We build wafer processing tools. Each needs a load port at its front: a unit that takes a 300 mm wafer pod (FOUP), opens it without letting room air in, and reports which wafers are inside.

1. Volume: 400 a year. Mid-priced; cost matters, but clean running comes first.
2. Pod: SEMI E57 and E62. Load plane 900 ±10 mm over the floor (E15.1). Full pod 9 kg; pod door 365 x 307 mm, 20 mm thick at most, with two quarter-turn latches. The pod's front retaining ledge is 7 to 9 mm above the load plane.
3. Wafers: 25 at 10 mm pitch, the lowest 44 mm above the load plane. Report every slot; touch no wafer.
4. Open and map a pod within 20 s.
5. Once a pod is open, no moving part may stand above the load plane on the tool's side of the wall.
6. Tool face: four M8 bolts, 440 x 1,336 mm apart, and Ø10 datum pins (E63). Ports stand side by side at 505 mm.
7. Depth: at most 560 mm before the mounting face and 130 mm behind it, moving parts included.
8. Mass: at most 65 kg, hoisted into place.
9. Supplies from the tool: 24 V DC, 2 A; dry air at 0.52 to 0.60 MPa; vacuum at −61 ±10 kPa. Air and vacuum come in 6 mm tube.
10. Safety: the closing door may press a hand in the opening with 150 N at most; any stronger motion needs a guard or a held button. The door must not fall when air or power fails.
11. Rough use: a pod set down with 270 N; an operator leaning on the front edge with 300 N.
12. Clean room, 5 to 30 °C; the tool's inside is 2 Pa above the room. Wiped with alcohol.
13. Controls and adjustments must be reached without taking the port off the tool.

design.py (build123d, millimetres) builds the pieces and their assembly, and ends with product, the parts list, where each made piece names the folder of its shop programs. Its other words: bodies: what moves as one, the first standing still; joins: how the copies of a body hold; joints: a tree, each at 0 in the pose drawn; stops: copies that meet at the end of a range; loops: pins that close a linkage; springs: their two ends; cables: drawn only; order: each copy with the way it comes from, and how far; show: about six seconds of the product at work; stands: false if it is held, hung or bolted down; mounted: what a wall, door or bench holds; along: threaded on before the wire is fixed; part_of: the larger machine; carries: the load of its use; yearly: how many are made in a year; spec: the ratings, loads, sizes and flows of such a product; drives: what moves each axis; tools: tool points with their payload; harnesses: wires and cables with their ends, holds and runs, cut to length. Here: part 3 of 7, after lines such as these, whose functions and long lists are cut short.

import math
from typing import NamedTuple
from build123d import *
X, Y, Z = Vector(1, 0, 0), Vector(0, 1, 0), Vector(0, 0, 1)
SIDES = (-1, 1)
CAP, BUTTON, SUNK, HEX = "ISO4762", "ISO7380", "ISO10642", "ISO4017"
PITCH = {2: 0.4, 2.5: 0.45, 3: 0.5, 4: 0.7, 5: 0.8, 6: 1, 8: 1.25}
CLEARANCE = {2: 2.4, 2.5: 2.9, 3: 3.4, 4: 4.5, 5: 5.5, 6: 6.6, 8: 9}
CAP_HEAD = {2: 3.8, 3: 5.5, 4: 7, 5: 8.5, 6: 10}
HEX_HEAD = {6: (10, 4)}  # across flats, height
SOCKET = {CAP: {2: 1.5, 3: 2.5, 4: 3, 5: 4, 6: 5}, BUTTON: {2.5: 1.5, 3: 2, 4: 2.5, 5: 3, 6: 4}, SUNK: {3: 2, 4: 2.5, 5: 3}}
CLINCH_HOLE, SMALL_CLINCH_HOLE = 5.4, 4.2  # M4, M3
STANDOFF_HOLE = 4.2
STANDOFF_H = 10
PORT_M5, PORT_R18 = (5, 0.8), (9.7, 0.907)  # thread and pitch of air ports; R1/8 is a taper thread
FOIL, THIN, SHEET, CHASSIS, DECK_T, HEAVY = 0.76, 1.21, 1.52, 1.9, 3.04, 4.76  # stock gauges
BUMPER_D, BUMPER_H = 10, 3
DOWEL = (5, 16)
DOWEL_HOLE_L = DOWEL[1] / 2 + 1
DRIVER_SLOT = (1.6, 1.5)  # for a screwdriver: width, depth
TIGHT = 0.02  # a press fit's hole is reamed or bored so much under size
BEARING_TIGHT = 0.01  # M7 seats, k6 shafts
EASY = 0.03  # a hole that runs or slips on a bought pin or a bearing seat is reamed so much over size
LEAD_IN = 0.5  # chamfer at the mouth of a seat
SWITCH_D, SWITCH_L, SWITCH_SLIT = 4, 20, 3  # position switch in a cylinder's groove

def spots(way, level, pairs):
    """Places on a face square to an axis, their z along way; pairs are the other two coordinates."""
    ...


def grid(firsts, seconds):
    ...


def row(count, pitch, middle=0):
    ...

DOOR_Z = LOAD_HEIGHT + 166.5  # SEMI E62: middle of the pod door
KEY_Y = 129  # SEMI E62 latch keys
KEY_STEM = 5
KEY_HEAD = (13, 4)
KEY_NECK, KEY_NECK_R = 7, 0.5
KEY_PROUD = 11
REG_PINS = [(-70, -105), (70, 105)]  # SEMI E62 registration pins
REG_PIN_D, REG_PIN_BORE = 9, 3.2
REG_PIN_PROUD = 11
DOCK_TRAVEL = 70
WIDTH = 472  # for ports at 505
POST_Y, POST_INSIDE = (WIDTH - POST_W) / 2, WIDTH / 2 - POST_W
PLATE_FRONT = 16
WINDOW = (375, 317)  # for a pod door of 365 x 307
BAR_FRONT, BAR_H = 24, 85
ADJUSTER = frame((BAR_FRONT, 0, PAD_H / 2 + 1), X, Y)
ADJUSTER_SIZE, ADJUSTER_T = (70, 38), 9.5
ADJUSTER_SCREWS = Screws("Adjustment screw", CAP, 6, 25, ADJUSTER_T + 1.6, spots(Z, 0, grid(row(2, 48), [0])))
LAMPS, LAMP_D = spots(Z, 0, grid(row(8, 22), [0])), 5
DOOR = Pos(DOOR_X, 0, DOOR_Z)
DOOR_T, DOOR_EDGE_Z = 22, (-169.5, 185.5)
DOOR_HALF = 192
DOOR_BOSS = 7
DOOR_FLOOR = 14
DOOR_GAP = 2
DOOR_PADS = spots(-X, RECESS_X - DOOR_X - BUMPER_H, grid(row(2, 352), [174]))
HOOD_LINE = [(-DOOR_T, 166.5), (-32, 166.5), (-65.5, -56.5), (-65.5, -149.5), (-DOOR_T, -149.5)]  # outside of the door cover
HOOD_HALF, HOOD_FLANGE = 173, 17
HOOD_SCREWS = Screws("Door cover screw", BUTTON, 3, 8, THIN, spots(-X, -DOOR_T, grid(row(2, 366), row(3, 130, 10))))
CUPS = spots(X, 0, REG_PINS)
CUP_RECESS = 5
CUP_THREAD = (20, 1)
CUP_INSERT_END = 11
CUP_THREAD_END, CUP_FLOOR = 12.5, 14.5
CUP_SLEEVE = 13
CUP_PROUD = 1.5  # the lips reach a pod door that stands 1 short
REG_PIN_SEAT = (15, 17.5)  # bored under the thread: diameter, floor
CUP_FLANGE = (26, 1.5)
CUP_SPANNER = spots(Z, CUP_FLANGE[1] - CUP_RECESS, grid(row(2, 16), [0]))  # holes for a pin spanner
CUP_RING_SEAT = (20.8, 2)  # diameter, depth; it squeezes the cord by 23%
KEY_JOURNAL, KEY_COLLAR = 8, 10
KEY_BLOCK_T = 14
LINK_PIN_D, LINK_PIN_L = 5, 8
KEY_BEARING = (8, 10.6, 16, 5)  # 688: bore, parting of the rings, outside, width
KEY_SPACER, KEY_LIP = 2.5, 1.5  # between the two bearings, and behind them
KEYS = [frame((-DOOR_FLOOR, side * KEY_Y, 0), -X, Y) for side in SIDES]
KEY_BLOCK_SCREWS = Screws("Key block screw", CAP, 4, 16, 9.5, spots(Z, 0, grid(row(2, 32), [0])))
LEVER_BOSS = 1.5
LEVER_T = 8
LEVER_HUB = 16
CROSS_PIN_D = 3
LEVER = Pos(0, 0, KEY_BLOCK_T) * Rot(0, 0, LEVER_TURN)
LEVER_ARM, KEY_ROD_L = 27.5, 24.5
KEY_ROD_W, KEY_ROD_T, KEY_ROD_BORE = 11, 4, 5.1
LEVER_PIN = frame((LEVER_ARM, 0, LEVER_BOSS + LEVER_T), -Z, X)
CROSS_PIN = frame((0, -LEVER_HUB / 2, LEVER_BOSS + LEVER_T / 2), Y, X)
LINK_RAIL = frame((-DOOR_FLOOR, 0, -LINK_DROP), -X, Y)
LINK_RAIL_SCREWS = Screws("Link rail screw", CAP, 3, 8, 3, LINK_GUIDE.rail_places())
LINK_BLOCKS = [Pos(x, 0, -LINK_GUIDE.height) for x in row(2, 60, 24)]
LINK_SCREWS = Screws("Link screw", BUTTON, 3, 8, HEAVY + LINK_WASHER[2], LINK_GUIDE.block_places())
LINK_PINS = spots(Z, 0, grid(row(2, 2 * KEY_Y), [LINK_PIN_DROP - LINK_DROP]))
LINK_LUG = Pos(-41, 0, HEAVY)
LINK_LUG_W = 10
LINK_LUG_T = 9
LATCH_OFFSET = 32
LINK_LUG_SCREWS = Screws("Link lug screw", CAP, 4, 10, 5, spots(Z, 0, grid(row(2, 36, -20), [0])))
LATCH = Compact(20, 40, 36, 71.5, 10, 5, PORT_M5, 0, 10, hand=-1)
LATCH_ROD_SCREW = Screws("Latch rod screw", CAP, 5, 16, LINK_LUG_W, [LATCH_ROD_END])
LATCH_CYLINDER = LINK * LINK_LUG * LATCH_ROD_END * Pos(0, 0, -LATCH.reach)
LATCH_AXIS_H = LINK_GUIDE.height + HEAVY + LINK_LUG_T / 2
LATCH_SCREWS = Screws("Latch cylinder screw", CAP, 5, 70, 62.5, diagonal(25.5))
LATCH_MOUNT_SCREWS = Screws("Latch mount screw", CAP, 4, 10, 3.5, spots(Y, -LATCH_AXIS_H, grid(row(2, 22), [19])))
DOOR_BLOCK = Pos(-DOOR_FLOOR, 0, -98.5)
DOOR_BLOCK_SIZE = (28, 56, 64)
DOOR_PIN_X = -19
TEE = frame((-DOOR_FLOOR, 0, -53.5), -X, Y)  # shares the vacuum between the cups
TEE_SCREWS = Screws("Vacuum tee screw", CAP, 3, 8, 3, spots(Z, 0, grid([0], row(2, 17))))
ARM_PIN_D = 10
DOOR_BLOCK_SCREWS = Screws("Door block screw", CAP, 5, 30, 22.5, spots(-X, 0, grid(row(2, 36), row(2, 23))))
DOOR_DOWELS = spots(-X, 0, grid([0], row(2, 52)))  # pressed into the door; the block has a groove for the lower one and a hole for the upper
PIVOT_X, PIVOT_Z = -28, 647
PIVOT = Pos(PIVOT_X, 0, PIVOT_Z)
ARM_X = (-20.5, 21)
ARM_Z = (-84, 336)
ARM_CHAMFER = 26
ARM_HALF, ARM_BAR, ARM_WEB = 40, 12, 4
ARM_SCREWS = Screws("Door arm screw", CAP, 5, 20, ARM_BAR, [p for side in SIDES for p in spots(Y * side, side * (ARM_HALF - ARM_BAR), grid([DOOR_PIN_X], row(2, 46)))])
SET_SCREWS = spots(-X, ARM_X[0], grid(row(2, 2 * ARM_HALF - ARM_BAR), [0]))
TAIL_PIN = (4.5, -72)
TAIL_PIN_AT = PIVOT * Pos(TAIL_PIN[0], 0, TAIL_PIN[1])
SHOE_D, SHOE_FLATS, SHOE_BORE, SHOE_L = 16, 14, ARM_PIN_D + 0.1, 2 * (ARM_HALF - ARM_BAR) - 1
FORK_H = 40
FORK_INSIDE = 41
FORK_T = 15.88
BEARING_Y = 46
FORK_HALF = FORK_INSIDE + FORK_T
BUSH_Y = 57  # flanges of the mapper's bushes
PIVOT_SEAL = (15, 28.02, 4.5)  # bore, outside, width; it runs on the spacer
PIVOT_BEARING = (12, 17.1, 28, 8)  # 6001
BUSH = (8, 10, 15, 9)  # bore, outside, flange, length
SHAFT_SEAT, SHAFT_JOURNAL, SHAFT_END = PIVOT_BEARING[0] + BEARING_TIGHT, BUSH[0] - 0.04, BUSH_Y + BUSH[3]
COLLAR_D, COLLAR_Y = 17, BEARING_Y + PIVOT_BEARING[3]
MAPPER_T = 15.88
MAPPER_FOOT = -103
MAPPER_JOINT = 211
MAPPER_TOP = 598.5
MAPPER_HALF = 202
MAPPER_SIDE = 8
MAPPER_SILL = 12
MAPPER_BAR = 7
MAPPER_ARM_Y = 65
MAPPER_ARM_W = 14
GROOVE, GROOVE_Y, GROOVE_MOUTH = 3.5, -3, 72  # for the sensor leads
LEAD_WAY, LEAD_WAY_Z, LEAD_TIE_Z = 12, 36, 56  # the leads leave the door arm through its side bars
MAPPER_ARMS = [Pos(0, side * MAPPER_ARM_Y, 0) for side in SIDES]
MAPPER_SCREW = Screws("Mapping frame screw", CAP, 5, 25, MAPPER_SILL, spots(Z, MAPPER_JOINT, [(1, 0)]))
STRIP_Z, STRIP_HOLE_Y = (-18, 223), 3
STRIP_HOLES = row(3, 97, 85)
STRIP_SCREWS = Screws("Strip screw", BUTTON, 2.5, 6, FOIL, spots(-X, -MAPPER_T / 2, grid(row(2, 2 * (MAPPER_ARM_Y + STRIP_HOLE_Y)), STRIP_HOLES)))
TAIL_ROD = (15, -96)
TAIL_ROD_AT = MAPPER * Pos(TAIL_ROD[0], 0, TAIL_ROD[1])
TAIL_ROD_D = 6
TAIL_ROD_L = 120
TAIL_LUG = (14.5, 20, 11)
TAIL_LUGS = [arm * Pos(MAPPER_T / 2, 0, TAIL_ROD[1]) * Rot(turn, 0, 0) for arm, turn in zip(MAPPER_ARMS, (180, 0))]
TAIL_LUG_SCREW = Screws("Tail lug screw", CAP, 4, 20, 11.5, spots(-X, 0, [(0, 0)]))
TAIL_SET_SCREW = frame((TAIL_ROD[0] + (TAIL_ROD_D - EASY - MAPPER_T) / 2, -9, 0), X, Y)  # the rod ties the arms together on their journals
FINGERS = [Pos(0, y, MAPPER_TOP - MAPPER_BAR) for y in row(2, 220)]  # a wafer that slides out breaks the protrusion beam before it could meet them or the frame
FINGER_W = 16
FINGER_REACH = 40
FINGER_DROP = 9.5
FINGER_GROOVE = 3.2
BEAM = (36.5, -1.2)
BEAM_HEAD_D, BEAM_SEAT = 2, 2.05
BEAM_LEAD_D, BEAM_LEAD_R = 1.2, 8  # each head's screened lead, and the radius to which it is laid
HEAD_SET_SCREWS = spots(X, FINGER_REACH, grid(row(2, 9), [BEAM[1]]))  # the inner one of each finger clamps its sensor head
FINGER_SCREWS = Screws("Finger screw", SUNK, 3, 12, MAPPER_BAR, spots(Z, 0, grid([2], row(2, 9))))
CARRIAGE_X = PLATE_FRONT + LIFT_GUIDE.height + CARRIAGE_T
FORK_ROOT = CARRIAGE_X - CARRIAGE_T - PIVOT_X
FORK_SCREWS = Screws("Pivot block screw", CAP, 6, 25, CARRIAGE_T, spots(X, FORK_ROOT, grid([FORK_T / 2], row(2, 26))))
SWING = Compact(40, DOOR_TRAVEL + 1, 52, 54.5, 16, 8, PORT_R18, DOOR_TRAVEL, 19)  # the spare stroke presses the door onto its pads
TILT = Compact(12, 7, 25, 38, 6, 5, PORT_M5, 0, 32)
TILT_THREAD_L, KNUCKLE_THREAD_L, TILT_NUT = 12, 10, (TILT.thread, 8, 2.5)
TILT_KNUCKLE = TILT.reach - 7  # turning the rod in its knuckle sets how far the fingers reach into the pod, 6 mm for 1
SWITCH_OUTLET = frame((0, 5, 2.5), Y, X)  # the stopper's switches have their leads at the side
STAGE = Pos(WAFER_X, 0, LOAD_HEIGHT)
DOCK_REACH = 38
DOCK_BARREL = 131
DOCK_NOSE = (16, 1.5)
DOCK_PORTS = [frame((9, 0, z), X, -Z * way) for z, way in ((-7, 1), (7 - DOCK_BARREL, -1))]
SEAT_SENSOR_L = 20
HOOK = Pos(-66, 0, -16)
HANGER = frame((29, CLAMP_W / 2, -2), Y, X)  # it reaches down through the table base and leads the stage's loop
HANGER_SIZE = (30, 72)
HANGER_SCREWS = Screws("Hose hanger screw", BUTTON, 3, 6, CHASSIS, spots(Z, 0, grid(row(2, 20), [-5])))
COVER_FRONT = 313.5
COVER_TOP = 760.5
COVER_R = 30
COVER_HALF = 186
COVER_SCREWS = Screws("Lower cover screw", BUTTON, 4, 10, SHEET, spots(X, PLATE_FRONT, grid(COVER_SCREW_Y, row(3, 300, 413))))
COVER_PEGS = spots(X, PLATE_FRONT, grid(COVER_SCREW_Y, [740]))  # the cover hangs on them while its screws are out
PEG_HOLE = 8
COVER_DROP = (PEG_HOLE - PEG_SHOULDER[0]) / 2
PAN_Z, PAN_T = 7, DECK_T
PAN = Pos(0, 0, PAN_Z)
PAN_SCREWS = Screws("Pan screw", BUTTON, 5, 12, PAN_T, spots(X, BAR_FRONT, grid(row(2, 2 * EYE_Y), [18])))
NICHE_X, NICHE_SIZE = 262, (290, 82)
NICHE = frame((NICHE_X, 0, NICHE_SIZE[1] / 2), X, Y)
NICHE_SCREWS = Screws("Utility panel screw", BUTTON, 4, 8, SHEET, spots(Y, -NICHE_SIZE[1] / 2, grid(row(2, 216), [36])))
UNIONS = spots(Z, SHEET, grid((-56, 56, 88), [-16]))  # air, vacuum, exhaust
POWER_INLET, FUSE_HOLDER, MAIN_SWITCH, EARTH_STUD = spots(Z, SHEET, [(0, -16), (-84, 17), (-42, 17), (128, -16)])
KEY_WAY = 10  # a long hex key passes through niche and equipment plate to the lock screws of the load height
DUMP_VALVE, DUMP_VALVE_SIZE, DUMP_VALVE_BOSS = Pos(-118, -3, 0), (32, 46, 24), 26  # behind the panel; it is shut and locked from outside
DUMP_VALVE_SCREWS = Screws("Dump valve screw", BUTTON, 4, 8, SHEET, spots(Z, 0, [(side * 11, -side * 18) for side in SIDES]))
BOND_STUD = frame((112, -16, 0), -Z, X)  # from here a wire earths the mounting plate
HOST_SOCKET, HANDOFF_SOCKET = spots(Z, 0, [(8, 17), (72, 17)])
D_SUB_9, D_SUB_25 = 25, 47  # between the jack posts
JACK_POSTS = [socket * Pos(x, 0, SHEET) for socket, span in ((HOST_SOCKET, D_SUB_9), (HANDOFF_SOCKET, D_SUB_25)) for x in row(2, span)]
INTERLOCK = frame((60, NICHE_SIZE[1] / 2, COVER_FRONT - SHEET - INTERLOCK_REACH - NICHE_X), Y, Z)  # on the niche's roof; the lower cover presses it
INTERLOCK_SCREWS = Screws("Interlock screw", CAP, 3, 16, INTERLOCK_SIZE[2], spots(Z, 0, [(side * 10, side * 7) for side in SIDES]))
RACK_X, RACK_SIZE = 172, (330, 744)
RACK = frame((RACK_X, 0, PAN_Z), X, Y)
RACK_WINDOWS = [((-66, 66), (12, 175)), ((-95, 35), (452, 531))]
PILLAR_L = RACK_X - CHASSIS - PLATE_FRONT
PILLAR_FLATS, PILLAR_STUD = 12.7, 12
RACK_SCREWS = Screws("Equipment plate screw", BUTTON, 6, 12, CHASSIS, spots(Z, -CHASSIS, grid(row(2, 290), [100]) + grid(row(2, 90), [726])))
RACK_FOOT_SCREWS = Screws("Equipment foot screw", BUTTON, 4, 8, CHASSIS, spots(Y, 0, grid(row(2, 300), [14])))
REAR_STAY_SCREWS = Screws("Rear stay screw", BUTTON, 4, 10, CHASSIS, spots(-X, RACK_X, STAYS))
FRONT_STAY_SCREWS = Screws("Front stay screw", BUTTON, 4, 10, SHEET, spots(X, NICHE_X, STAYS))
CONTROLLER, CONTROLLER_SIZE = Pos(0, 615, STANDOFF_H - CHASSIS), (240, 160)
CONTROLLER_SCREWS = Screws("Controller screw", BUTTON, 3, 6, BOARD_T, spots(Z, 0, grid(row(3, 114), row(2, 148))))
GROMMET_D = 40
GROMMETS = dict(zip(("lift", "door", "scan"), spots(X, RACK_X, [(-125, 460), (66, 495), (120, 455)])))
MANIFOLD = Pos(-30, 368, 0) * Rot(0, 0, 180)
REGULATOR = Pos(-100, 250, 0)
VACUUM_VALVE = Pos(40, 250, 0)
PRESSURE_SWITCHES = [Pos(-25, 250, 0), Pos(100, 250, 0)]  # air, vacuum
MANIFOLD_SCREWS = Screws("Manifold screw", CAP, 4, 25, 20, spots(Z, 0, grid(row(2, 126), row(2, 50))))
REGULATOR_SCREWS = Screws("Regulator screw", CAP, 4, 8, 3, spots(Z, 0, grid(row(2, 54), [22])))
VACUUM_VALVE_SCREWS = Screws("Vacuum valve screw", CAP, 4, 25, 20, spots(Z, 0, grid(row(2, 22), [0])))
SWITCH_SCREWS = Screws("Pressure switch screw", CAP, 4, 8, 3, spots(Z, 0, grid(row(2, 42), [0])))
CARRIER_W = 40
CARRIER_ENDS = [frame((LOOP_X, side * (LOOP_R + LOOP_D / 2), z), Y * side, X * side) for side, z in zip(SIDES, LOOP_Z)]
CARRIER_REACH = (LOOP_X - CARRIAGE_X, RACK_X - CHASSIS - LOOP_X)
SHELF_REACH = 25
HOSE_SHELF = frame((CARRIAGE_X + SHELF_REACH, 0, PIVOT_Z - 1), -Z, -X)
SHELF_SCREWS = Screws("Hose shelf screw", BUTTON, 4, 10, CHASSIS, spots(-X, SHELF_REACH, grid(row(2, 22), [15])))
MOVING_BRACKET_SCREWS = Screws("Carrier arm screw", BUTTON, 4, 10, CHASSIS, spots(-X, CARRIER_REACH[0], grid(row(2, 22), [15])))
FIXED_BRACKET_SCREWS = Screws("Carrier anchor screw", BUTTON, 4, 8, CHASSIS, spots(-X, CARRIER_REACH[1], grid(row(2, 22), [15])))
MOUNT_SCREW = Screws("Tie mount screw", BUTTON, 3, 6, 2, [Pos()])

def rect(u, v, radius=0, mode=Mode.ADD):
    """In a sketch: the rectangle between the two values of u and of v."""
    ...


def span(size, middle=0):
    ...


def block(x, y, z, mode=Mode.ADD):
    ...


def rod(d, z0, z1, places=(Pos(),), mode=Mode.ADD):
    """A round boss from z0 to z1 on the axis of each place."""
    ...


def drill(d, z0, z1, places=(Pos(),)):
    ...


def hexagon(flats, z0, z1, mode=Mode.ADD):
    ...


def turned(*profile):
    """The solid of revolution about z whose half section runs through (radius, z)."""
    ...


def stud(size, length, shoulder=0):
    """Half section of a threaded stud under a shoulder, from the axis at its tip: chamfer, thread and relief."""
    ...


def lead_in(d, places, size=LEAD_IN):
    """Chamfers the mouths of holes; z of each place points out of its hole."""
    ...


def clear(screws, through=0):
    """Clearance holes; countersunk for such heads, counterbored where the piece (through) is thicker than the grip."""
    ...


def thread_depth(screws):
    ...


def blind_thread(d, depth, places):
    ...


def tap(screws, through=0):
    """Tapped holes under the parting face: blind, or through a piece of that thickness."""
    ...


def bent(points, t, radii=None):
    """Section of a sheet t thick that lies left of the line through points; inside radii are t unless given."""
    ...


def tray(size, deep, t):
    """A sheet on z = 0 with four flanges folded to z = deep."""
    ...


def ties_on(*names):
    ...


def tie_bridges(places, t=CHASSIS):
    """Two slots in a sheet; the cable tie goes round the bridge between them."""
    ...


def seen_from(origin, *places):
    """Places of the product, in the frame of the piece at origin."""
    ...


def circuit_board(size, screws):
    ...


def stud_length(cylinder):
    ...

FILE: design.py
# ================================================================ pivot and door arm
def make_pivot_block():
    """One of two cheeks outside the door arm. Bearing and seal go in from the inner face, y = 0; its dowel lies in a cross groove and gives only its height."""
    inner = spots(Y, 0, [(0, 0)])
    floor = BEARING_Y + PIVOT_BEARING[3] - FORK_INSIDE
    with BuildPart() as cheek:
        with BuildSketch(Plane.XZ):
            rect((ARM_X[0], FORK_ROOT), span(FORK_H))
            Circle(COLLAR_D / 2 + 0.25, mode=Mode.SUBTRACT)
            with Locations((FORK_ROOT, 0)):
                SlotCenterToCenter(DOWEL[1], DOWEL[0] + EASY, mode=Mode.SUBTRACT)
        extrude(amount=-FORK_T)
        drill(PIVOT_BEARING[2] - BEARING_TIGHT, 0, floor, inner)
        lead_in(PIVOT_BEARING[2] - BEARING_TIGHT, spots(-Y, 0, [(0, 0)]))
        drill(22, floor, floor + 0.5, inner)  # frees the inner ring
        tap(FORK_SCREWS)
    return cheek.part


def make_pivot_shaft():
    seat, journal, end, flat = SHAFT_SEAT / 2, SHAFT_JOURNAL / 2, SHAFT_END, 0.5
    half = [(seat, FORK_HALF - 0.5), (seat - 0.5, FORK_HALF), (journal, FORK_HALF), (journal, end - 0.5), (journal - 0.5, end), (0, end)]
    with BuildPart() as shaft:
        turned(*[(r, -z) for r, z in half[::-1]], *half)
        for screw in SET_SCREWS:
            block((-seat, flat - seat), span(2 * seat), span(8, screw.position.Y), Mode.SUBTRACT)
    return shaft.part


def make_pivot_spacer():
    """Of magnetic stainless steel: it closes the field that holds the seal's fluid."""
    with BuildPart() as spacer:
        rod(PIVOT_SEAL[0] - 0.2, 0, BEARING_Y - ARM_HALF)
        chamfer(spacer.edges().sort_by(Axis.Z)[-1], LEAD_IN)  # for the seal
        drill(PIVOT_BEARING[0] + EASY, 0, BEARING_Y - ARM_HALF)
    return spacer.part


def make_pivot_collar():
    """The press bears on it, and so on the bearing's inner ring alone; it stays, and closes the cheek."""
    length = BUSH_Y - COLLAR_Y - 0.1
    with BuildPart() as collar:
        rod(COLLAR_D, 0, length)
        drill(PIVOT_BEARING[0] + EASY, 0, length)
    return collar.part


def make_door_arm():
    """Two side bars and a rear web; hoses and cable run up the channel between them."""
    (rear, front), (foot, top) = ARM_X, ARM_Z
    step_z, step, web_t, web_foot = DOOR_Z + HOOD_LINE[-1][1] - PIVOT_Z - 0.5, 3.5, ARM_WEB, 26
    door_block = seen_from(PIVOT, DOOR * DOOR_BLOCK)[0]
    with BuildPart() as arm:
        with BuildSketch(Plane.XZ):
            Polygon((rear + ARM_CHAMFER, foot), (front, foot), (front, top), (rear + step, top), (rear + step, step_z), (rear, step_z), (rear, foot + ARM_CHAMFER), align=None)
            Circle((PIVOT_BEARING[0] + EASY) / 2, mode=Mode.SUBTRACT)
            with Locations(TAIL_PIN, (door_block.position.X + DOOR_PIN_X, door_block.position.Z)):
                Circle((ARM_PIN_D - TIGHT) / 2, mode=Mode.SUBTRACT)
            with Locations((0, LEAD_WAY_Z)):
                Circle(LEAD_WAY / 2, mode=Mode.SUBTRACT)
        extrude(amount=ARM_HALF, both=True)
        channel = span(2 * (ARM_HALF - ARM_BAR))
        block((rear + web_t, front), channel, ARM_Z, Mode.SUBTRACT)
        with BuildSketch(Plane.YZ.offset(rear)):
            rect(channel, (2 * foot, web_foot), 8.5)
            rect(channel, (step_z - 2, 2 * top), 8.5)
        extrude(amount=web_t, mode=Mode.SUBTRACT)
        clear(ARM_SCREWS.at(door_block))
        drill(5, 0, rear, SET_SCREWS)  # M5
        tap(MOUNT_SCREW.at(*seen_from(PIVOT, *ties_on("Door arm"))), web_t)
    return arm.part


def knuckle(root, eye, head, flats, nose, neck, neck_l):
    """A rod end, from the half section of its root on."""
    turned(*root, (neck / 2, 0), (neck / 2, neck_l), (head / 2, neck_l + (head - neck) / 2), (head / 2, eye + nose - 1), (head / 2 - 1, eye + nose), (0, eye + nose))
    for side in SIDES:  # the eye's cheeks take a spanner
        block(span(head), (side * flats / 2, side * head), span(2 * nose, eye), Mode.SUBTRACT)


def make_door_knuckle():
    eye, rise = CARRIAGE_X - SWING.reach - TAIL_PIN_AT.position.X, 2.25
    with BuildPart() as end:
        knuckle(stud(SWING.thread, stud_length(SWING)), eye, head=26, flats=17, nose=10.5, neck=16, neck_l=6)
        with BuildSketch(Plane.XZ):  # the shoe rises and falls in it as the arm rocks
            rect(span(SHOE_D + 2 * rise), span(SHOE_FLATS + 0.1, eye), 3.5)
        extrude(amount=SHOE_L / 2, both=True, mode=Mode.SUBTRACT)
    return end.part


def make_knuckle_shoe():
    """Turns on the arm's pin and slides on its flats in the door knuckle, so that no metal rubs on metal."""
    with BuildPart() as shoe:
        with BuildSketch():
            Circle(SHOE_D / 2)
            Rectangle(SHOE_FLATS, 2 * SHOE_D, mode=Mode.INTERSECT)
            Circle(SHOE_BORE / 2, mode=Mode.SUBTRACT)
        extrude(amount=SHOE_L)
    return shoe.part


# ================================================================ mapper
def make_mapper_knuckle():
    eye = CARRIAGE_X - TILT_KNUCKLE - TAIL_ROD_AT.position.X
    with BuildPart() as end:
        knuckle([(0, 0)], eye, head=15, flats=10, nose=8, neck=10, neck_l=9)
        with BuildSketch(Plane.XZ):  # the tail rod rises and falls in it as the frame tilts
            with Locations((0, eye)):
                SlotCenterToCenter(0.45 * TAIL_ROD_D, TAIL_ROD_D + 0.05)
        extrude(amount=TAIL_ROD_L / 2, both=True, mode=Mode.SUBTRACT)
        blind_thread(TILT.thread, KNUCKLE_THREAD_L, spots(-Z, 0, [(0, 0)]))
    return end.part


def make_mapping_frame():
    inner_end, groove_in = MAPPER_ARM_Y - MAPPER_ARM_W / 2, 1.75
    with BuildPart() as hoop:
        with BuildSketch(Plane.YZ):
            rect(span(2 * MAPPER_HALF), (MAPPER_JOINT, MAPPER_TOP))
            rect(span(2 * (MAPPER_HALF - MAPPER_SIDE)), (MAPPER_JOINT + MAPPER_SILL, MAPPER_TOP - MAPPER_BAR), 3.5, mode=Mode.SUBTRACT)
            rect(span(2 * inner_end), span(3 * MAPPER_SILL, MAPPER_JOINT), mode=Mode.SUBTRACT)
        extrude(amount=MAPPER_T / 2, both=True)
        with BuildSketch(Plane.YZ.offset(-MAPPER_T / 2)):  # groove for the sensor leads
            for inset, radius, mode in ((groove_in, BEAM_LEAD_R + GROOVE / 2, Mode.ADD), (groove_in + GROOVE, BEAM_LEAD_R - GROOVE / 2, Mode.SUBTRACT)):
                rect(span(2 * (MAPPER_HALF - inset)), (MAPPER_JOINT + inset + 2, MAPPER_TOP - inset), radius, mode)
            for side in SIDES:
                rect((side * inner_end, side * (MAPPER_ARM_Y + 4)), span(2 * GROOVE + 4, MAPPER_JOINT))
            for finger in FINGERS:
                rect(span(FINGER_W + 2 * BEAM_LEAD_R, finger.position.Y), (finger.position.Z - GROOVE, MAPPER_TOP - groove_in - 1))
        extrude(amount=GROOVE, mode=Mode.SUBTRACT)
        clear(MAPPER_SCREW.at(*MAPPER_ARMS))
        clear(FINGER_SCREWS.at(*FINGERS))
    return hoop.part


def make_right_mapper_arm():
    mouth, bush = span(12, GROOVE_MOUTH), spots(-Y, -MAPPER_ARM_W / 2, [(0, 0)])
    with BuildPart() as arm:
        block(span(MAPPER_T), span(MAPPER_ARM_W), (MAPPER_FOOT, MAPPER_JOINT))
        drill(BUSH[1] - TIGHT, 0, -BUSH[3] - 0.5, bush)  # blind
        lead_in(BUSH[1] - TIGHT, bush)
        with BuildSketch(Plane.YZ.offset(-MAPPER_T / 2)):  # groove for the sensor lead
            rect(span(GROOVE, GROOVE_Y), (mouth[0], MAPPER_JOINT + GROOVE), 1.6)
            rect((-MAPPER_ARM_W, GROOVE_Y + GROOVE / 2), mouth, 1.6)
        extrude(amount=GROOVE, mode=Mode.SUBTRACT)
        tap(MAPPER_SCREW)
        tap(STRIP_SCREWS._replace(places=spots(-X, -MAPPER_T / 2, grid([STRIP_HOLE_Y], STRIP_HOLES))))
        clear(TAIL_LUG_SCREW.at(*seen_from(MAPPER_ARMS[1], TAIL_LUGS[1])), MAPPER_T)
    return arm.part


def make_left_mapper_arm():
    right = make_right_mapper_arm()
    with BuildPart() as arm:
        add(right)
        mirror(about=Plane.XZ, mode=Mode.REPLACE)
    return arm.part


def make_groove_strip():
    with BuildPart() as strip:
        with BuildSketch(Plane.YZ):
            rect(span(MAPPER_ARM_W), STRIP_Z, 1)
            with Locations(*grid([STRIP_HOLE_Y], STRIP_HOLES)):
                Circle(CLEARANCE[STRIP_SCREWS.d] / 2, mode=Mode.SUBTRACT)
        extrude(amount=FOIL / 2, both=True)
    return strip.part


def make_tail_lug():
    reach, width, height = TAIL_LUG
    inside = MAPPER_ARM_W / 2 - width
    with BuildPart() as lug:
        block((0, reach), (inside, inside + width), span(height))
        drill(TAIL_ROD_D, inside, TAIL_ROD_L / 2 + 0.2 - MAPPER_ARM_Y, spots(Y, 0, [(TAIL_ROD[0] - MAPPER_T / 2, 0)]))
        tap(TAIL_LUG_SCREW, reach)
        drill(3, -TAIL_ROD_D / 2, reach, [TAIL_SET_SCREW])  # M3
    return lug.part


def make_tail_rod():
    with BuildPart() as pin:
        rod(TAIL_ROD_D - EASY, *span(TAIL_ROD_L))
        chamfer(pin.edges().filter_by(GeomType.CIRCLE), 0.5)
    return pin.part


def make_sensor_finger():
    lip, taper, tip_t, flare = 1.5, 11, 4.5, (-4.5, -1)
    with BuildPart() as finger:
        with BuildSketch(Plane.XZ):
            Polygon((-MAPPER_T / 2, -FINGER_DROP), (FINGER_REACH - taper, -FINGER_DROP), (FINGER_REACH, lip - tip_t), (FINGER_REACH, lip),
                    (MAPPER_T / 2, lip), (MAPPER_T / 2, 0), (-MAPPER_T / 2, 0), align=None)
            rect(span(BEAM_SEAT, BEAM[0]), (BEAM[1] - BEAM_SEAT / 2, lip), mode=Mode.SUBTRACT)  # the head drops in with its lead on
        extrude(amount=FINGER_W / 2, both=True)
        with BuildSketch(Plane.XY.offset(lip)):  # groove for the sensor lead
            rect((-MAPPER_T, BEAM[0] + 0.5), span(FINGER_GROOVE), 1.2)
            Polygon((-MAPPER_T, -FINGER_W), (flare[0], -FINGER_W / 2), (flare[1], -FINGER_GROOVE / 2), (flare[1], FINGER_GROOVE / 2), (flare[0], FINGER_W / 2),
                    (-MAPPER_T, FINGER_W), align=None)
        extrude(amount=-lip - FINGER_GROOVE, mode=Mode.SUBTRACT)
        tap(FINGER_SCREWS, FINGER_DROP)
        drill(2, 0, BEAM[0] - FINGER_REACH, HEAD_SET_SCREWS)  # M2
        drill(2 - PITCH[2], 0, BEAM[0] - FINGER_REACH - BEAM_HEAD_D, HEAD_SET_SCREWS)
    return finger.part


# ================================================================ port door
def make_port_door():
    """The face carries the SEMI E62 keys and pins; the rear is pocketed round the latch drive."""
    notch, pocket_half, pocket_z, band, pad_half, skin = (320, 12), 168, (-143, 160), (-40, 38), 32, 4
    recess = CUP_RECESS + 0.2  # clear of the insert's flange, so that its end clamps the registration pin
    with BuildPart() as door:
        with BuildSketch(Plane.YZ.offset(-DOOR_T)):
            rect(span(2 * DOOR_HALF), DOOR_EDGE_Z, 3)
            rect(span(notch[0]), span(2 * notch[1], DOOR_EDGE_Z[1]), 6.5, mode=Mode.SUBTRACT)  # passes under the sensor fingers
        extrude(amount=DOOR_T - DOOR_BOSS)
        with BuildSketch(Plane.YZ):
            RectangleRounded(WINDOW[0] - 2 * DOOR_GAP, WINDOW[1] - 2 * DOOR_GAP, 10)
        extrude(amount=-DOOR_BOSS)
        with BuildSketch(Plane.YZ.offset(-DOOR_T)):
            rect(span(2 * pocket_half), pocket_z, 8)
            with Locations(*REG_PINS):
                Circle(14, mode=Mode.SUBTRACT)
        extrude(amount=DOOR_T - DOOR_FLOOR, mode=Mode.SUBTRACT)
        with BuildSketch(Plane.YZ.offset(-DOOR_FLOOR)):
            rect(span(2 * pocket_half), (band[1], pocket_z[1]), 8)
            for side in SIDES:
                rect((side * pad_half, side * pocket_half), (pocket_z[0], band[0]), 8)
            with Locations(*REG_PINS):
                Circle(24, mode=Mode.SUBTRACT)
        extrude(amount=DOOR_FLOOR - skin, mode=Mode.SUBTRACT)
        drill(38, 0, -recess, CUPS)
        drill(CUP_RING_SEAT[0], 0, -CUP_RECESS - CUP_RING_SEAT[1], CUPS)
        lead_in(CUP_RING_SEAT[0], [cup * Pos(0, 0, -recess) for cup in CUPS])
        drill(CUP_THREAD[0], 0, -CUP_THREAD_END, CUPS)
        drill(CUP_THREAD[0] - CUP_THREAD[1], 0, -CUP_FLOOR, CUPS)
        drill(REG_PIN_SEAT[0], 0, -REG_PIN_SEAT[1], CUPS)
        drill(PORT_M5[0], 0, -DOOR_T, CUPS)
        drill(12, 0, -DOOR_FLOOR, KEYS)
        drill(BUMPER_D + 0.5, 0, -BUMPER_H, DOOR_PADS)
        drill(DOWEL[0] - TIGHT, 0, -DOWEL_HOLE_L, [DOOR_BLOCK * p for p in DOOR_DOWELS])
        for screws in (KEY_BLOCK_SCREWS.at(*KEYS), LINK_RAIL_SCREWS.at(LINK_RAIL), LATCH_MOUNT_SCREWS.at(LATCH_CYLINDER), DOOR_BLOCK_SCREWS.at(DOOR_BLOCK),
                       TEE_SCREWS.at(TEE), HOOD_SCREWS):
            tap(screws)
    return door.part


def make_door_block():
    """Its hole gives the door's place and its groove the door's roll, so that a new door needs no setting."""
    (deep, width, height), (lower, upper) = DOOR_BLOCK_SIZE, DOOR_DOWELS
    with BuildPart() as seat:
        with BuildSketch(Plane.XZ):
            rect((-deep, 0), span(height))
            with Locations((DOOR_PIN_X, 0)):
                Circle((ARM_PIN_D + EASY) / 2, mode=Mode.SUBTRACT)
        extrude(amount=width / 2, both=True)
        drill(DOWEL[0] + EASY, 0, DOWEL_HOLE_L, [upper])
        with BuildSketch(Plane.YZ):
            SlotCenterPoint((0, -height / 2), (0, lower.position.Z + 1), DOWEL[0] + EASY)
        extrude(amount=-DOWEL_HOLE_L, mode=Mode.SUBTRACT)
        clear(DOOR_BLOCK_SCREWS, deep)
        tap(ARM_SCREWS)
        tap(MOUNT_SCREW.at(*seen_from(DOOR * DOOR_BLOCK, *ties_on("Door block"))))
    return seat.part


def make_door_cover():
    back, bottom = HOOD_LINE[3]
    with BuildPart() as cover:
        extrude(Plane.XZ * bent(HOOD_LINE, THIN), HOOD_HALF, both=True)
        block((back, 0), span(2 * ARM_HALF + 2), (bottom, bottom + 3 * THIN), Mode.SUBTRACT)  # for the door arm
    return cover.part


def make_right_cover_cheek():
    wrapper, flange_z = bent(HOOD_LINE, THIN), (HOOD_LINE[-1][1] + THIN, HOOD_LINE[0][1] - THIN)
    foot = bent([(-DOOR_T - 3 * THIN, HOOD_HALF - THIN), (-DOOR_T, HOOD_HALF - THIN), (-DOOR_T, HOOD_HALF + HOOD_FLANGE)], THIN)
    with BuildPart() as cheek:
        with BuildSketch(Plane.XZ.offset(-HOOD_HALF)) as outline:
            Polygon(*HOOD_LINE, align=None)
            fillet([v for v in outline.vertices() if v.X < -DOOR_T - 1], 2 * THIN)
            add(wrapper, mode=Mode.SUBTRACT)
            rect((-DOOR_T - 2 * THIN, 0), DOOR_EDGE_Z, mode=Mode.SUBTRACT)
        extrude(amount=THIN)
        extrude(Plane.XY.offset(flange_z[0]) * foot, flange_z[1] - flange_z[0], dir=Z)
        clear(HOOD_SCREWS)
    return cheek.part


def make_left_cover_cheek():
    right = make_right_cover_cheek()
    with BuildPart() as cheek:
        add(right)
        mirror(about=Plane.XZ, mode=Mode.REPLACE)
    return cheek.part


def make_latch_key():
    """SEMI E62 T key, upright while the pod door is latched to its shell. z = 0 is the shoulder on the front bearing."""
    plug, collar, end = 5.8, KEY_COLLAR / 2, KEY_BLOCK_T + LEVER_BOSS + LEVER_T + 0.5
    neck, tip, head = -DOOR_FLOOR - KEY_NECK, -DOOR_FLOOR - KEY_PROUD, KEY_HEAD[0] / 2
    with BuildPart() as key:
        turned((0, tip), (head - 0.8, tip), (head, tip + 0.8), (head, neck - 0.5), (head - 0.5, neck), (KEY_STEM / 2, neck), (KEY_STEM / 2, -DOOR_FLOOR),
               (plug, -DOOR_FLOOR), (plug, -1), (collar, -1), (collar, 0), (KEY_JOURNAL / 2, 0), (KEY_JOURNAL / 2, end - 0.5), (KEY_JOURNAL / 2 - 0.5, end), (0, end))
        fillet([e for e in key.edges().filter_by(GeomType.CIRCLE) if abs(e.radius - KEY_STEM / 2) < 0.01], KEY_NECK_R)
        for side in SIDES:
            block((side * KEY_HEAD[1] / 2, side * head), span(KEY_HEAD[0]), (tip, neck + KEY_NECK_R), Mode.SUBTRACT)
        drill(CROSS_PIN_D, 0, LEVER_HUB, [LEVER * CROSS_PIN])
    return key.part


def make_key_block():
    size, seat = (44, 22), KEY_BEARING[2]
    with BuildPart() as housing:
        with BuildSketch():
            RectangleRounded(*size, 3)
            Circle(seat / 2 - 1.5, mode=Mode.SUBTRACT)
        extrude(amount=KEY_BLOCK_T)
        drill(seat - BEARING_TIGHT, 0, KEY_BLOCK_T - KEY_LIP)
        lead_in(seat - BEARING_TIGHT, spots(-Z, 0, [(0, 0)]))
        clear(KEY_BLOCK_SCREWS, KEY_BLOCK_T)
    return housing.part


def make_key_spacer():
    """Between the inner rings."""
    with BuildPart() as spacer:
        rod(KEY_COLLAR, 0, KEY_SPACER)
        drill(KEY_JOURNAL + EASY, 0, KEY_SPACER)
    return spacer.part

def make_key_lever():
    width, underside = 11, 5
    with BuildPart() as lever:
        with BuildSketch(Plane.XY.offset(underside)) as outline:
            Circle(LEVER_HUB / 2)
            SlotCenterPoint((LEVER_ARM / 2, 0), (LEVER_ARM, 0), width)
            fillet([v for v in outline.vertices() if 0 < v.X < LEVER_HUB / 2], 5)
        extrude(amount=LEVER_BOSS + LEVER_T - underside)
        rod(LEVER_HUB, LEVER_BOSS, underside)
        rod(KEY_COLLAR, -KEY_LIP, LEVER_BOSS)
        drill(KEY_JOURNAL + EASY, -KEY_LIP, LEVER_BOSS + LEVER_T)
        drill(CROSS_PIN_D - TIGHT, 0, LEVER_HUB, [CROSS_PIN])
        drill(LINK_PIN_D - TIGHT, 0, LEVER_T, [LEVER_PIN])
    return lever.part


def make_key_rod():
    """It runs dry on both pins, captive between the link under one end and the lever over the other."""
    with BuildPart() as key_rod:
        with BuildSketch():
            SlotCenterPoint((KEY_ROD_L / 2, 0), (KEY_ROD_L, 0), KEY_ROD_W)
            with Locations((0, 0), (KEY_ROD_L, 0)):
                Circle(KEY_ROD_BORE / 2, mode=Mode.SUBTRACT)
        extrude(amount=KEY_ROD_T)
    return key_rod.part


def make_latch_link():
    ear = 13
    with BuildPart() as link:
        with BuildSketch() as outline:
            Rectangle(2 * KEY_Y + ear, 15)
            rect((LINK_LUG.position.X - 8, LINK_BLOCKS[1].position.X + 14), span(25))
            with Locations(*LINK_PINS):
                Rectangle(ear, ear)
            fillet(outline.vertices(), 2)
        extrude(amount=HEAVY)
        drill(LINK_PIN_D - TIGHT, 0, HEAVY, LINK_PINS)
        clear(LINK_SCREWS.at(*LINK_BLOCKS))
        tap(LINK_LUG_SCREWS.at(LINK_LUG), HEAVY)
    return link.part


def make_link_lug():
    """Its long foot takes the moment of the piston rod, which pushes beside the link."""
    foot_l, foot_w = 44, 12
    with BuildPart() as lug:
        with BuildSketch() as outline:
            rect(span(LINK_LUG_W), (-LATCH_OFFSET - 7, 0))
            rect((-foot_l, LINK_LUG_W / 2), span(foot_w))
            fillet(outline.vertices().sort_by_distance((-LINK_LUG_W / 2, -foot_w / 2, 0))[0], 5)
        extrude(amount=LINK_LUG_T)
        clear(LINK_LUG_SCREWS, LINK_LUG_T)
        clear(LATCH_ROD_SCREW)
    return lug.part


def make_latch_mount():
    wall, toe = 8, 26
    with BuildPart() as mount:
        with BuildSketch(Plane.YZ):
            rect((-LATCH_AXIS_H, LATCH.side / 2), (0, wall))
            rect((-LATCH_AXIS_H, LATCH_MOUNT_SCREWS.grip - LATCH_AXIS_H), (0, toe))
        extrude(amount=LATCH.side / 2, both=True)
        drill(LATCH.rod + 2, 0, wall)
        tap(LATCH_SCREWS, wall)
        clear(LATCH_MOUNT_SCREWS)
    return mount.part


def make_registration_pin():
    """SEMI E62. Hollow for the vacuum; its foot fits the door's bored seat, where the cup's insert clamps it."""
    r, foot, floor, passage = REG_PIN_D / 2, (REG_PIN_SEAT[0] - EASY) / 2, -REG_PIN_SEAT[1], REG_PIN_BORE / 2
    with BuildPart() as pin:
        turned((passage, floor), (foot - LEAD_IN, floor), (foot, floor + LEAD_IN), (foot, -CUP_INSERT_END), (r, -CUP_INSERT_END),
               (r, REG_PIN_PROUD - 2.5), (r - 1.5, REG_PIN_PROUD), (passage, REG_PIN_PROUD))
        drill(2.2, -r, r, spots(X, 0, [(0, -0.8)]))
    return pin.part


def make_cup_insert():
    bore, flange, top = CUP_SLEEVE / 2, CUP_FLANGE[0] / 2, CUP_FLANGE[1] - CUP_RECESS
    with BuildPart() as insert:
        turned((bore, -CUP_INSERT_END), *stud(CUP_THREAD, CUP_INSERT_END - CUP_RECESS, -CUP_RECESS)[1:], (flange, -CUP_RECESS), (flange, top), (bore, top))
        drill(1.6, 0, -1, CUP_SPANNER)
    return insert.part


def make_suction_cup():
    seat, flange, lip, grip = CUP_FLANGE[1] - CUP_RECESS, CUP_FLANGE[0] / 2, 17.5, REG_PIN_D / 2 - 0.15
    with BuildPart() as cup:
        turned((grip, -CUP_INSERT_END), (CUP_SLEEVE / 2, -CUP_INSERT_END), (CUP_SLEEVE / 2, seat), (flange, seat),
               (lip, CUP_PROUD - 0.3), (lip, CUP_PROUD), (lip - 0.8, CUP_PROUD), (flange - 0.5, seat + 1.5), (grip, seat + 1.5))
        drill(2, 0, 1.5, CUP_SPANNER)
    return cup.part


# ================================================================ lower cover and controls
def make_lower_cover():
    edge, lap, inside_r = POST_INSIDE - 1, PLATE_FRONT + SHEET, COVER_R - SHEET
    line = [(lap, -edge), (lap, -COVER_HALF), (COVER_FRONT, -COVER_HALF), (COVER_FRONT, COVER_HALF), (lap, COVER_HALF), (lap, edge)]
    with BuildPart() as cover:
        extrude(bent(line, SHEET, [SHEET, inside_r, inside_r, SHEET]), COVER_TOP, dir=Z)
        block((0, BAR_FRONT + 0.5), span(WIDTH), (0, BAR_H + 1), Mode.SUBTRACT)  # round the lower cross bar
        with BuildSketch(Plane.YZ.offset(COVER_FRONT)):  # mouth of the utility niche
            rect(span(NICHE_SIZE[0] - 8), span(2 * (PAN_Z + NICHE_SIZE[1] - 4)), 6)
        extrude(amount=-SHEET, mode=Mode.SUBTRACT)
        clear(COVER_SCREWS)
        drill(PEG_HOLE, 0, SHEET, [Pos(0, 0, -COVER_DROP) * peg for peg in COVER_PEGS])
    return cover.part


def make_bottom_pan():
    """Its floor carries the utility niche, which stands before the last screws."""
    inset, flange, vent = SHEET + 0.5, 30, (90, 6)
    half, front = COVER_HALF - inset, COVER_FRONT - inset
    sides, side_x = bent([(-half, flange), (-half, -PAN_T), (half, -PAN_T), (half, flange)], PAN_T), (BAR_FRONT + 3 * PAN_T, front - COVER_R)
    with BuildPart() as pan:
        extrude(Plane.XZ * bent([(BAR_FRONT, flange), (BAR_FRONT, -PAN_T), (front, -PAN_T)], PAN_T), half - 2 * PAN_T, both=True)
        fillet(pan.edges().filter_by(Axis.Z).group_by(Axis.X)[-1], COVER_R - inset - PAN_T)
        extrude(Plane.YZ.offset(side_x[0]) * sides, side_x[1] - side_x[0], dir=X)
        block((BAR_FRONT, BAR_FRONT + ADJUSTER_T + 2.5), span(ADJUSTER_SIZE[0] + 6), (-PAN_T, flange), Mode.SUBTRACT)  # round the adjustment plate
        with BuildSketch():  # the tool's air leaves downward
            with Locations(*grid([100], row(17, 18))):
                SlotOverall(*vent)
        extrude(amount=-PAN_T, mode=Mode.SUBTRACT)
        tie_bridges(seen_from(PAN, *ties_on("Bottom pan")), PAN_T)
        clear(PAN_SCREWS)
        drill(CLINCH_HOLE, 0, -PAN_T, NICHE_SCREWS.at(NICHE).places + RACK_FOOT_SCREWS.at(*seen_from(PAN, RACK)).places)
    return pan.part


def make_utility_panel():
    with BuildPart() as panel:
        tray(NICHE_SIZE, COVER_FRONT - SHEET - 0.5 - NICHE_X, SHEET)
        for d, places in ((14.2, UNIONS), (16.2, [POWER_INLET]), (12.2, [FUSE_HOLDER]), (4, [EARTH_STUD, BOND_STUD]), (3.2, JACK_POSTS)):
            drill(d, 0, -SHEET, places)
        drill(DUMP_VALVE_BOSS + 1, 0, SHEET, [DUMP_VALVE])
        drill(KEY_WAY, 0, NICHE_X, seen_from(PAN * NICHE, *ADJUSTER_SCREWS.at(ADJUSTER).places))
        clear(DUMP_VALVE_SCREWS.at(DUMP_VALVE))
        for place, size in ((MAIN_SWITCH, (19.2, 12.9)), (HOST_SOCKET, (D_SUB_9 - 6.5, 10)), (HANDOFF_SOCKET, (D_SUB_25 - 6.5, 10))):
            with Locations(place):
                Box(*size, 2 * SHEET, mode=Mode.SUBTRACT)
        clear(NICHE_SCREWS)
        clear(FRONT_STAY_SCREWS.at((PAN * NICHE).inverse()))
        drill(SMALL_CLINCH_HOLE, 0, -SHEET, INTERLOCK_SCREWS.at(INTERLOCK).places)
        drill(8, NICHE_SIZE[1] - SHEET, NICHE_SIZE[1], NICHE_SCREWS.places)  # for the key
    return panel.part


def make_equipment_plate():
    (width, height), flange, toe = RACK_SIZE, 16, 24
    with BuildPart() as plate:
        sides = bent([(width / 2, -flange), (width / 2, 0), (-width / 2, 0), (-width / 2, -flange)], CHASSIS)
        extrude(Plane.XZ.offset(-height) * sides, height - 3 * CHASSIS, dir=-Y)
        extrude(Plane.YZ * bent([(0, toe), (0, -CHASSIS), (toe, -CHASSIS)], CHASSIS), width / 2 - 3 * CHASSIS, both=True)
        with BuildSketch():
            for window in RACK_WINDOWS:
                rect(*window, 12)
        extrude(amount=-CHASSIS, mode=Mode.SUBTRACT)
        drill(GROMMET_D, 0, -CHASSIS, seen_from(RACK, *GROMMETS.values()))
        tie_bridges(seen_from(RACK, *ties_on("Equipment plate")))
        clear(RACK_SCREWS)
        clear(RACK_FOOT_SCREWS)
        clear(REAR_STAY_SCREWS.at(RACK.inverse()))
        drill(STANDOFF_HOLE, 0, -STANDOFF_H, CONTROLLER_SCREWS.at(CONTROLLER).places)
        drill(CLINCH_HOLE, 0, -CHASSIS, rack_nut_places())
    return plate.part


def rack_nut_places():
    return [p for screws in (MANIFOLD_SCREWS.at(MANIFOLD), REGULATOR_SCREWS.at(REGULATOR), VACUUM_VALVE_SCREWS.at(VACUUM_VALVE), SWITCH_SCREWS.at(*PRESSURE_SWITCHES),
                             FIXED_BRACKET_SCREWS.at(*seen_from(RACK, CARRIER_ENDS[1]))) for p in screws.places]


def make_pillar():
    """Hexagon bar, M6 stud and M6 hole."""
    with BuildPart() as pillar:
        hexagon(PILLAR_FLATS, 0, -PILLAR_L)
        turned(*stud(RACK_SCREWS.d, PILLAR_STUD, -PILLAR_L), (0, -PILLAR_L))
        blind_thread(RACK_SCREWS.d, thread_depth(RACK_SCREWS), [Pos()])
    return pillar.part


def carrier_bracket(reach, screws, bridges):
    tail, foot = 14, 23
    with BuildPart() as bracket:
        extrude(Plane.XZ * bent([(-tail, 0), (reach, 0), (reach, foot)], CHASSIS), CARRIER_W / 2, both=True)
        fillet(bracket.edges().filter_by(Axis.Z).group_by(Axis.X)[0], 4)
        tie_bridges(bridges)
        clear(screws)
    return bracket.part


def make_carrier_arm():
    return carrier_bracket(CARRIER_REACH[0], MOVING_BRACKET_SCREWS, seen_from(CARRIER_ENDS[0], *ties_on("Carrier arm")))


def make_carrier_anchor():
    return carrier_bracket(CARRIER_REACH[1], FIXED_BRACKET_SCREWS, seen_from(CARRIER_ENDS[1], *ties_on("Carrier anchor")))


def make_hose_shelf():
    return carrier_bracket(SHELF_REACH, SHELF_SCREWS, seen_from(HOSE_SHELF, *ties_on("Hose shelf")))


def make_hose_hanger():
    with BuildPart() as hanger:
        with BuildSketch():
            rect(span(HANGER_SIZE[0]), (-11, HANGER_SIZE[1]), 3)
        extrude(amount=CHASSIS)
        clear(HANGER_SCREWS)
        tie_bridges(seen_from(STAGE * HOOK * HANGER, *ties_on("Hose hanger")))
    return hanger.part


def make_controller_board():
    return circuit_board(CONTROLLER_SIZE, CONTROLLER_SCREWS)


# ================================================================ bought parts
def make_screw(norm, d, length):
    r, lead = d / 2, 0.1 * d
    with BuildPart() as screw:
        if norm == SUNK:
            top, socket = 0, 0.4 * d
            turned((0, -length), (r - lead, -length), (r, lead - length), (r, -0.62 * d), (1.12 * d, 0), (0, 0))
        elif norm == CAP:
            top, socket, head = d, 0.55 * d, CAP_HEAD[d] / 2
            turned((0, -length), (r - lead, -length), (r, lead - length), (r, 0), (head, 0), (head, top - lead), (head - lead, top), (0, top))
        elif norm == HEX:
            flats, top = HEX_HEAD[d]
            turned((0, -length), (r - lead, -length), (r, lead - length), (r, 0), (0, 0))
            hexagon(flats, 0, top)
        else:
            top, socket, head = 0.55 * d, 0.33 * d, 0.95 * d
            with BuildSketch(Plane.XZ):
                with BuildLine():
                    Polyline((0.4 * d, top), (0, top), (0, -length), (r - lead, -length), (r, lead - length), (r, 0), (head, 0), (head, lead))
                    RadiusArc((0.4 * d, top), (head, lead), d)
                make_face()
            revolve(axis=Axis.Z)
        if norm in SOCKET:
            hexagon(SOCKET[norm][d], top - socket, top, Mode.SUBTRACT)
    return screw.part


def make_set_screw(d, length):
    r, lead = d / 2, 0.12 * d
    with BuildPart() as screw:
        turned((0, -length), (r - lead, -length), (r, lead - length), (r, 0), (0, 0))
        hexagon(r, -r, 0, Mode.SUBTRACT)
    return screw.part


def make_nut(d, flats, height):
    with BuildPart() as nut:
        hexagon(flats, 0, height)
        drill(d, 0, height)
    return nut.part


def make_ring(bore, outside, width):
    """Washers, standoffs, seals and the rings of ball bearings."""
    with BuildPart() as ring:
        rod(outside, 0, width)
        drill(bore, 0, width)
    return ring.part


def make_o_ring(bore, cord):
    with BuildPart() as ring:
        Torus((bore + cord) / 2, cord / 2)
    return ring.part


def make_dowel(d, length):
    with BuildPart() as dowel:
        rod(d, 0, length)
        chamfer(dowel.edges().filter_by(GeomType.CIRCLE), d / 10)
    return dowel.part


def stepped(*steps, bore=0):
    """A small round part: each step is (diameter, from z, to z)."""
    with BuildPart() as part:
        for step in steps:
            rod(*step)
        if bore:
            drill(bore, min(s[1] for s in steps), max(s[2] for s in steps))
    return part.part


def make_light_pipe():
    return stepped((LAMP_D + 0.08, -6, 0), (6.5, 0, 1))


def make_handoff_button():
    return stepped((10, -16, -10), (16, -10, 0), (18, 0, 1.5), (12, 1.5, 2.5))


def make_seat_sensor():
    return stepped((4, 0, 6), (6, 6, SEAT_SENSOR_L))


def make_proximity_switch():
    return stepped((8, 1, 31))


def make_mapper_bush():
    return stepped((BUSH[2], 0, 1), (BUSH[1], 1, BUSH[3]), bore=BUSH[0])


def make_mapping_sensor():
    return stepped((BEAM_HEAD_D, -1, FINGER_W / 2))


def make_clinch_nut():
    return stepped((CLINCH_HOLE, -0.9, 0), (7.9, 0, 2), bore=4)


def make_small_clinch_nut():
    return stepped((SMALL_CLINCH_HOLE, -0.9, 0), (6.3, 0, 1.5), bore=3)


def make_power_inlet():
    """IEC 61076-2-101, A-coded."""
    with BuildPart() as inlet:
        rod(16, -12, 0)
        hexagon(18, 0, 3)
        rod(12, 3, 15)
        drill(8.4, 6, 15)
        rod(1, 6, 12, spots(Z, 0, grid(row(2, 3.5), row(2, 3.5))))
    return inlet.part


def make_fuse_holder():
    with BuildPart() as holder:
        turned((0, -32), (5, -32), (5, -12), (6, -12), (6, 0), (7.5, 0), (7.5, 3), (6, 3), (6, 9), (5, 10), (0, 10))
        block(span(8), span(DRIVER_SLOT[0]), (10 - DRIVER_SLOT[1], 10), Mode.SUBTRACT)
    return holder.part


def make_earth_stud():
    return stepped((4, 0, 12))


def make_cylinder_switch():
    return stepped((SWITCH_D, 0, SWITCH_L))


def make_side_lead_switch():
    with BuildPart() as switch:
        rod(SWITCH_D, 0, SWITCH_L)
        block(span(SWITCH_SLIT - 0.2), (0, SWITCH_OUTLET.position.Y), span(4, SWITCH_OUTLET.position.Z))
    return switch.part


def make_bumper():
    with BuildPart() as bumper:
        turned((0, -BUMPER_H), (BUMPER_D / 2 - 0.8, -BUMPER_H), (BUMPER_D / 2, 0), (0, 0))
    return bumper.part


def rail_section(guide, play=0):
    with BuildSketch() as section:
        rect(span(guide.rail_w + 2 * play), (0, guide.rail_h + play))
        with Locations(*grid(span(guide.rail_w), [0.7 * guide.rail_h])):
            Circle(guide.rail_h / 8 - play, mode=Mode.SUBTRACT)
    return section.sketch


def make_rail(guide, screws):
    section = rail_section(guide)
    with BuildPart() as rail:
        extrude(Plane.YZ * section, guide.length / 2, both=True)
        clear(screws, guide.rail_h)
    return rail.part


def make_guide_block(guide, screws, nipple=False):
    section = rail_section(guide, 0.03)
    with BuildPart() as runner:
        block(span(0.7 * guide.block_l), span(guide.block_w), (guide.height / 5, guide.height))
        block(span(guide.block_l), span(guide.block_w - 1), (guide.height / 5, guide.height - 0.5))  # end caps with wipers
        if nipple:  # for the grease gun
            seat = spots(X, guide.block_l / 2, [(0, (guide.rail_h + guide.height) / 2)])
            for step in ((6, 0, 2), (3, 2, 3.5), (4, 3.5, 5.5)):
                rod(*step, seat)
        extrude(Plane.YZ * section, guide.block_l, both=True, mode=Mode.SUBTRACT)
        tap(screws, thread_depth(screws))
    return runner.part


def piston_z(cylinder):
    """The piston's two faces with the rod fully in."""
    wall = cylinder.port[0] + 2
    return wall - cylinder.length, -wall - cylinder.stroke


def make_cylinder_case(cylinder, screws):
    rear, front = piston_z(cylinder)
    with BuildPart() as case:
        with BuildSketch():
            RectangleRounded(cylinder.side, cylinder.side, 2.5)
            with Locations(*grid([0], span(cylinder.side))):  # mouths of the switch grooves
                Rectangle(SWITCH_SLIT, SWITCH_D, mode=Mode.SUBTRACT)
        extrude(amount=-cylinder.length)
        drill(SWITCH_D, -cylinder.length, cylinder.length, cylinder.switches())
        drill(cylinder.bore, rear, front + cylinder.stroke)
        drill(cylinder.rod + 0.06, front, 0)
        drill(cylinder.port[0], 0, -5, cylinder.ports())
        drill(2, 0, (cylinder.bore - cylinder.side) / 2 - 1.5, cylinder.ports())
        clear(screws, cylinder.length)
    return case.part


def make_cylinder_rod(cylinder):
    rear, front = (z + cylinder.out for z in piston_z(cylinder))
    with BuildPart() as piston:
        rod(cylinder.bore - 0.06, rear, front)
        rod(cylinder.rod, front, cylinder.reach)
        drill(cylinder.thread, cylinder.reach, cylinder.reach - 2 * cylinder.thread)
    return piston.part


def make_mapper_rod():
    """Extended, so that a spanner reaches its flats behind the carriage."""
    (rear, front), shoulder = piston_z(TILT), TILT.reach - TILT_THREAD_L
    with BuildPart() as piston:
        rod(TILT.bore - 0.06, rear, front)
        rod(TILT.rod, front, shoulder)
        rod(TILT.thread, shoulder, TILT.reach)
        for side in SIDES:
            block((side * TILT.thread / 2, side * TILT.rod), span(TILT.rod), (shoulder - 5, shoulder - 1), Mode.SUBTRACT)
    return piston.part


def make_dock_cylinder():
    """ISO 6432, bore 16, stroke 75."""
    cap, nose, wall = 14, 17, 7
    with BuildPart() as case:
        rod(17.3, -DOCK_BARREL, 0)
        rod(20, -cap, 0)
        rod(20, -DOCK_BARREL, cap - DOCK_BARREL)
        rod(DOCK_NOSE[0], 0, nose)
        block((9, 10), span(20), (-DOCK_BARREL, 0), Mode.SUBTRACT)
        drill(16, cap - DOCK_BARREL, -cap)
        drill(6.06, wall - DOCK_BARREL, nose)
        drill(7, -cap, -wall)
        drill(PORT_M5[0], 0, -4.5, DOCK_PORTS)
        drill(2, 0, -9, DOCK_PORTS)
    return case.part


def make_dock_rod():
    return stepped((15.94, 16.5 - DOCK_BARREL, -16.5 - DOCK_TRAVEL), (6, -16.5 - DOCK_TRAVEL, DOCK_REACH))
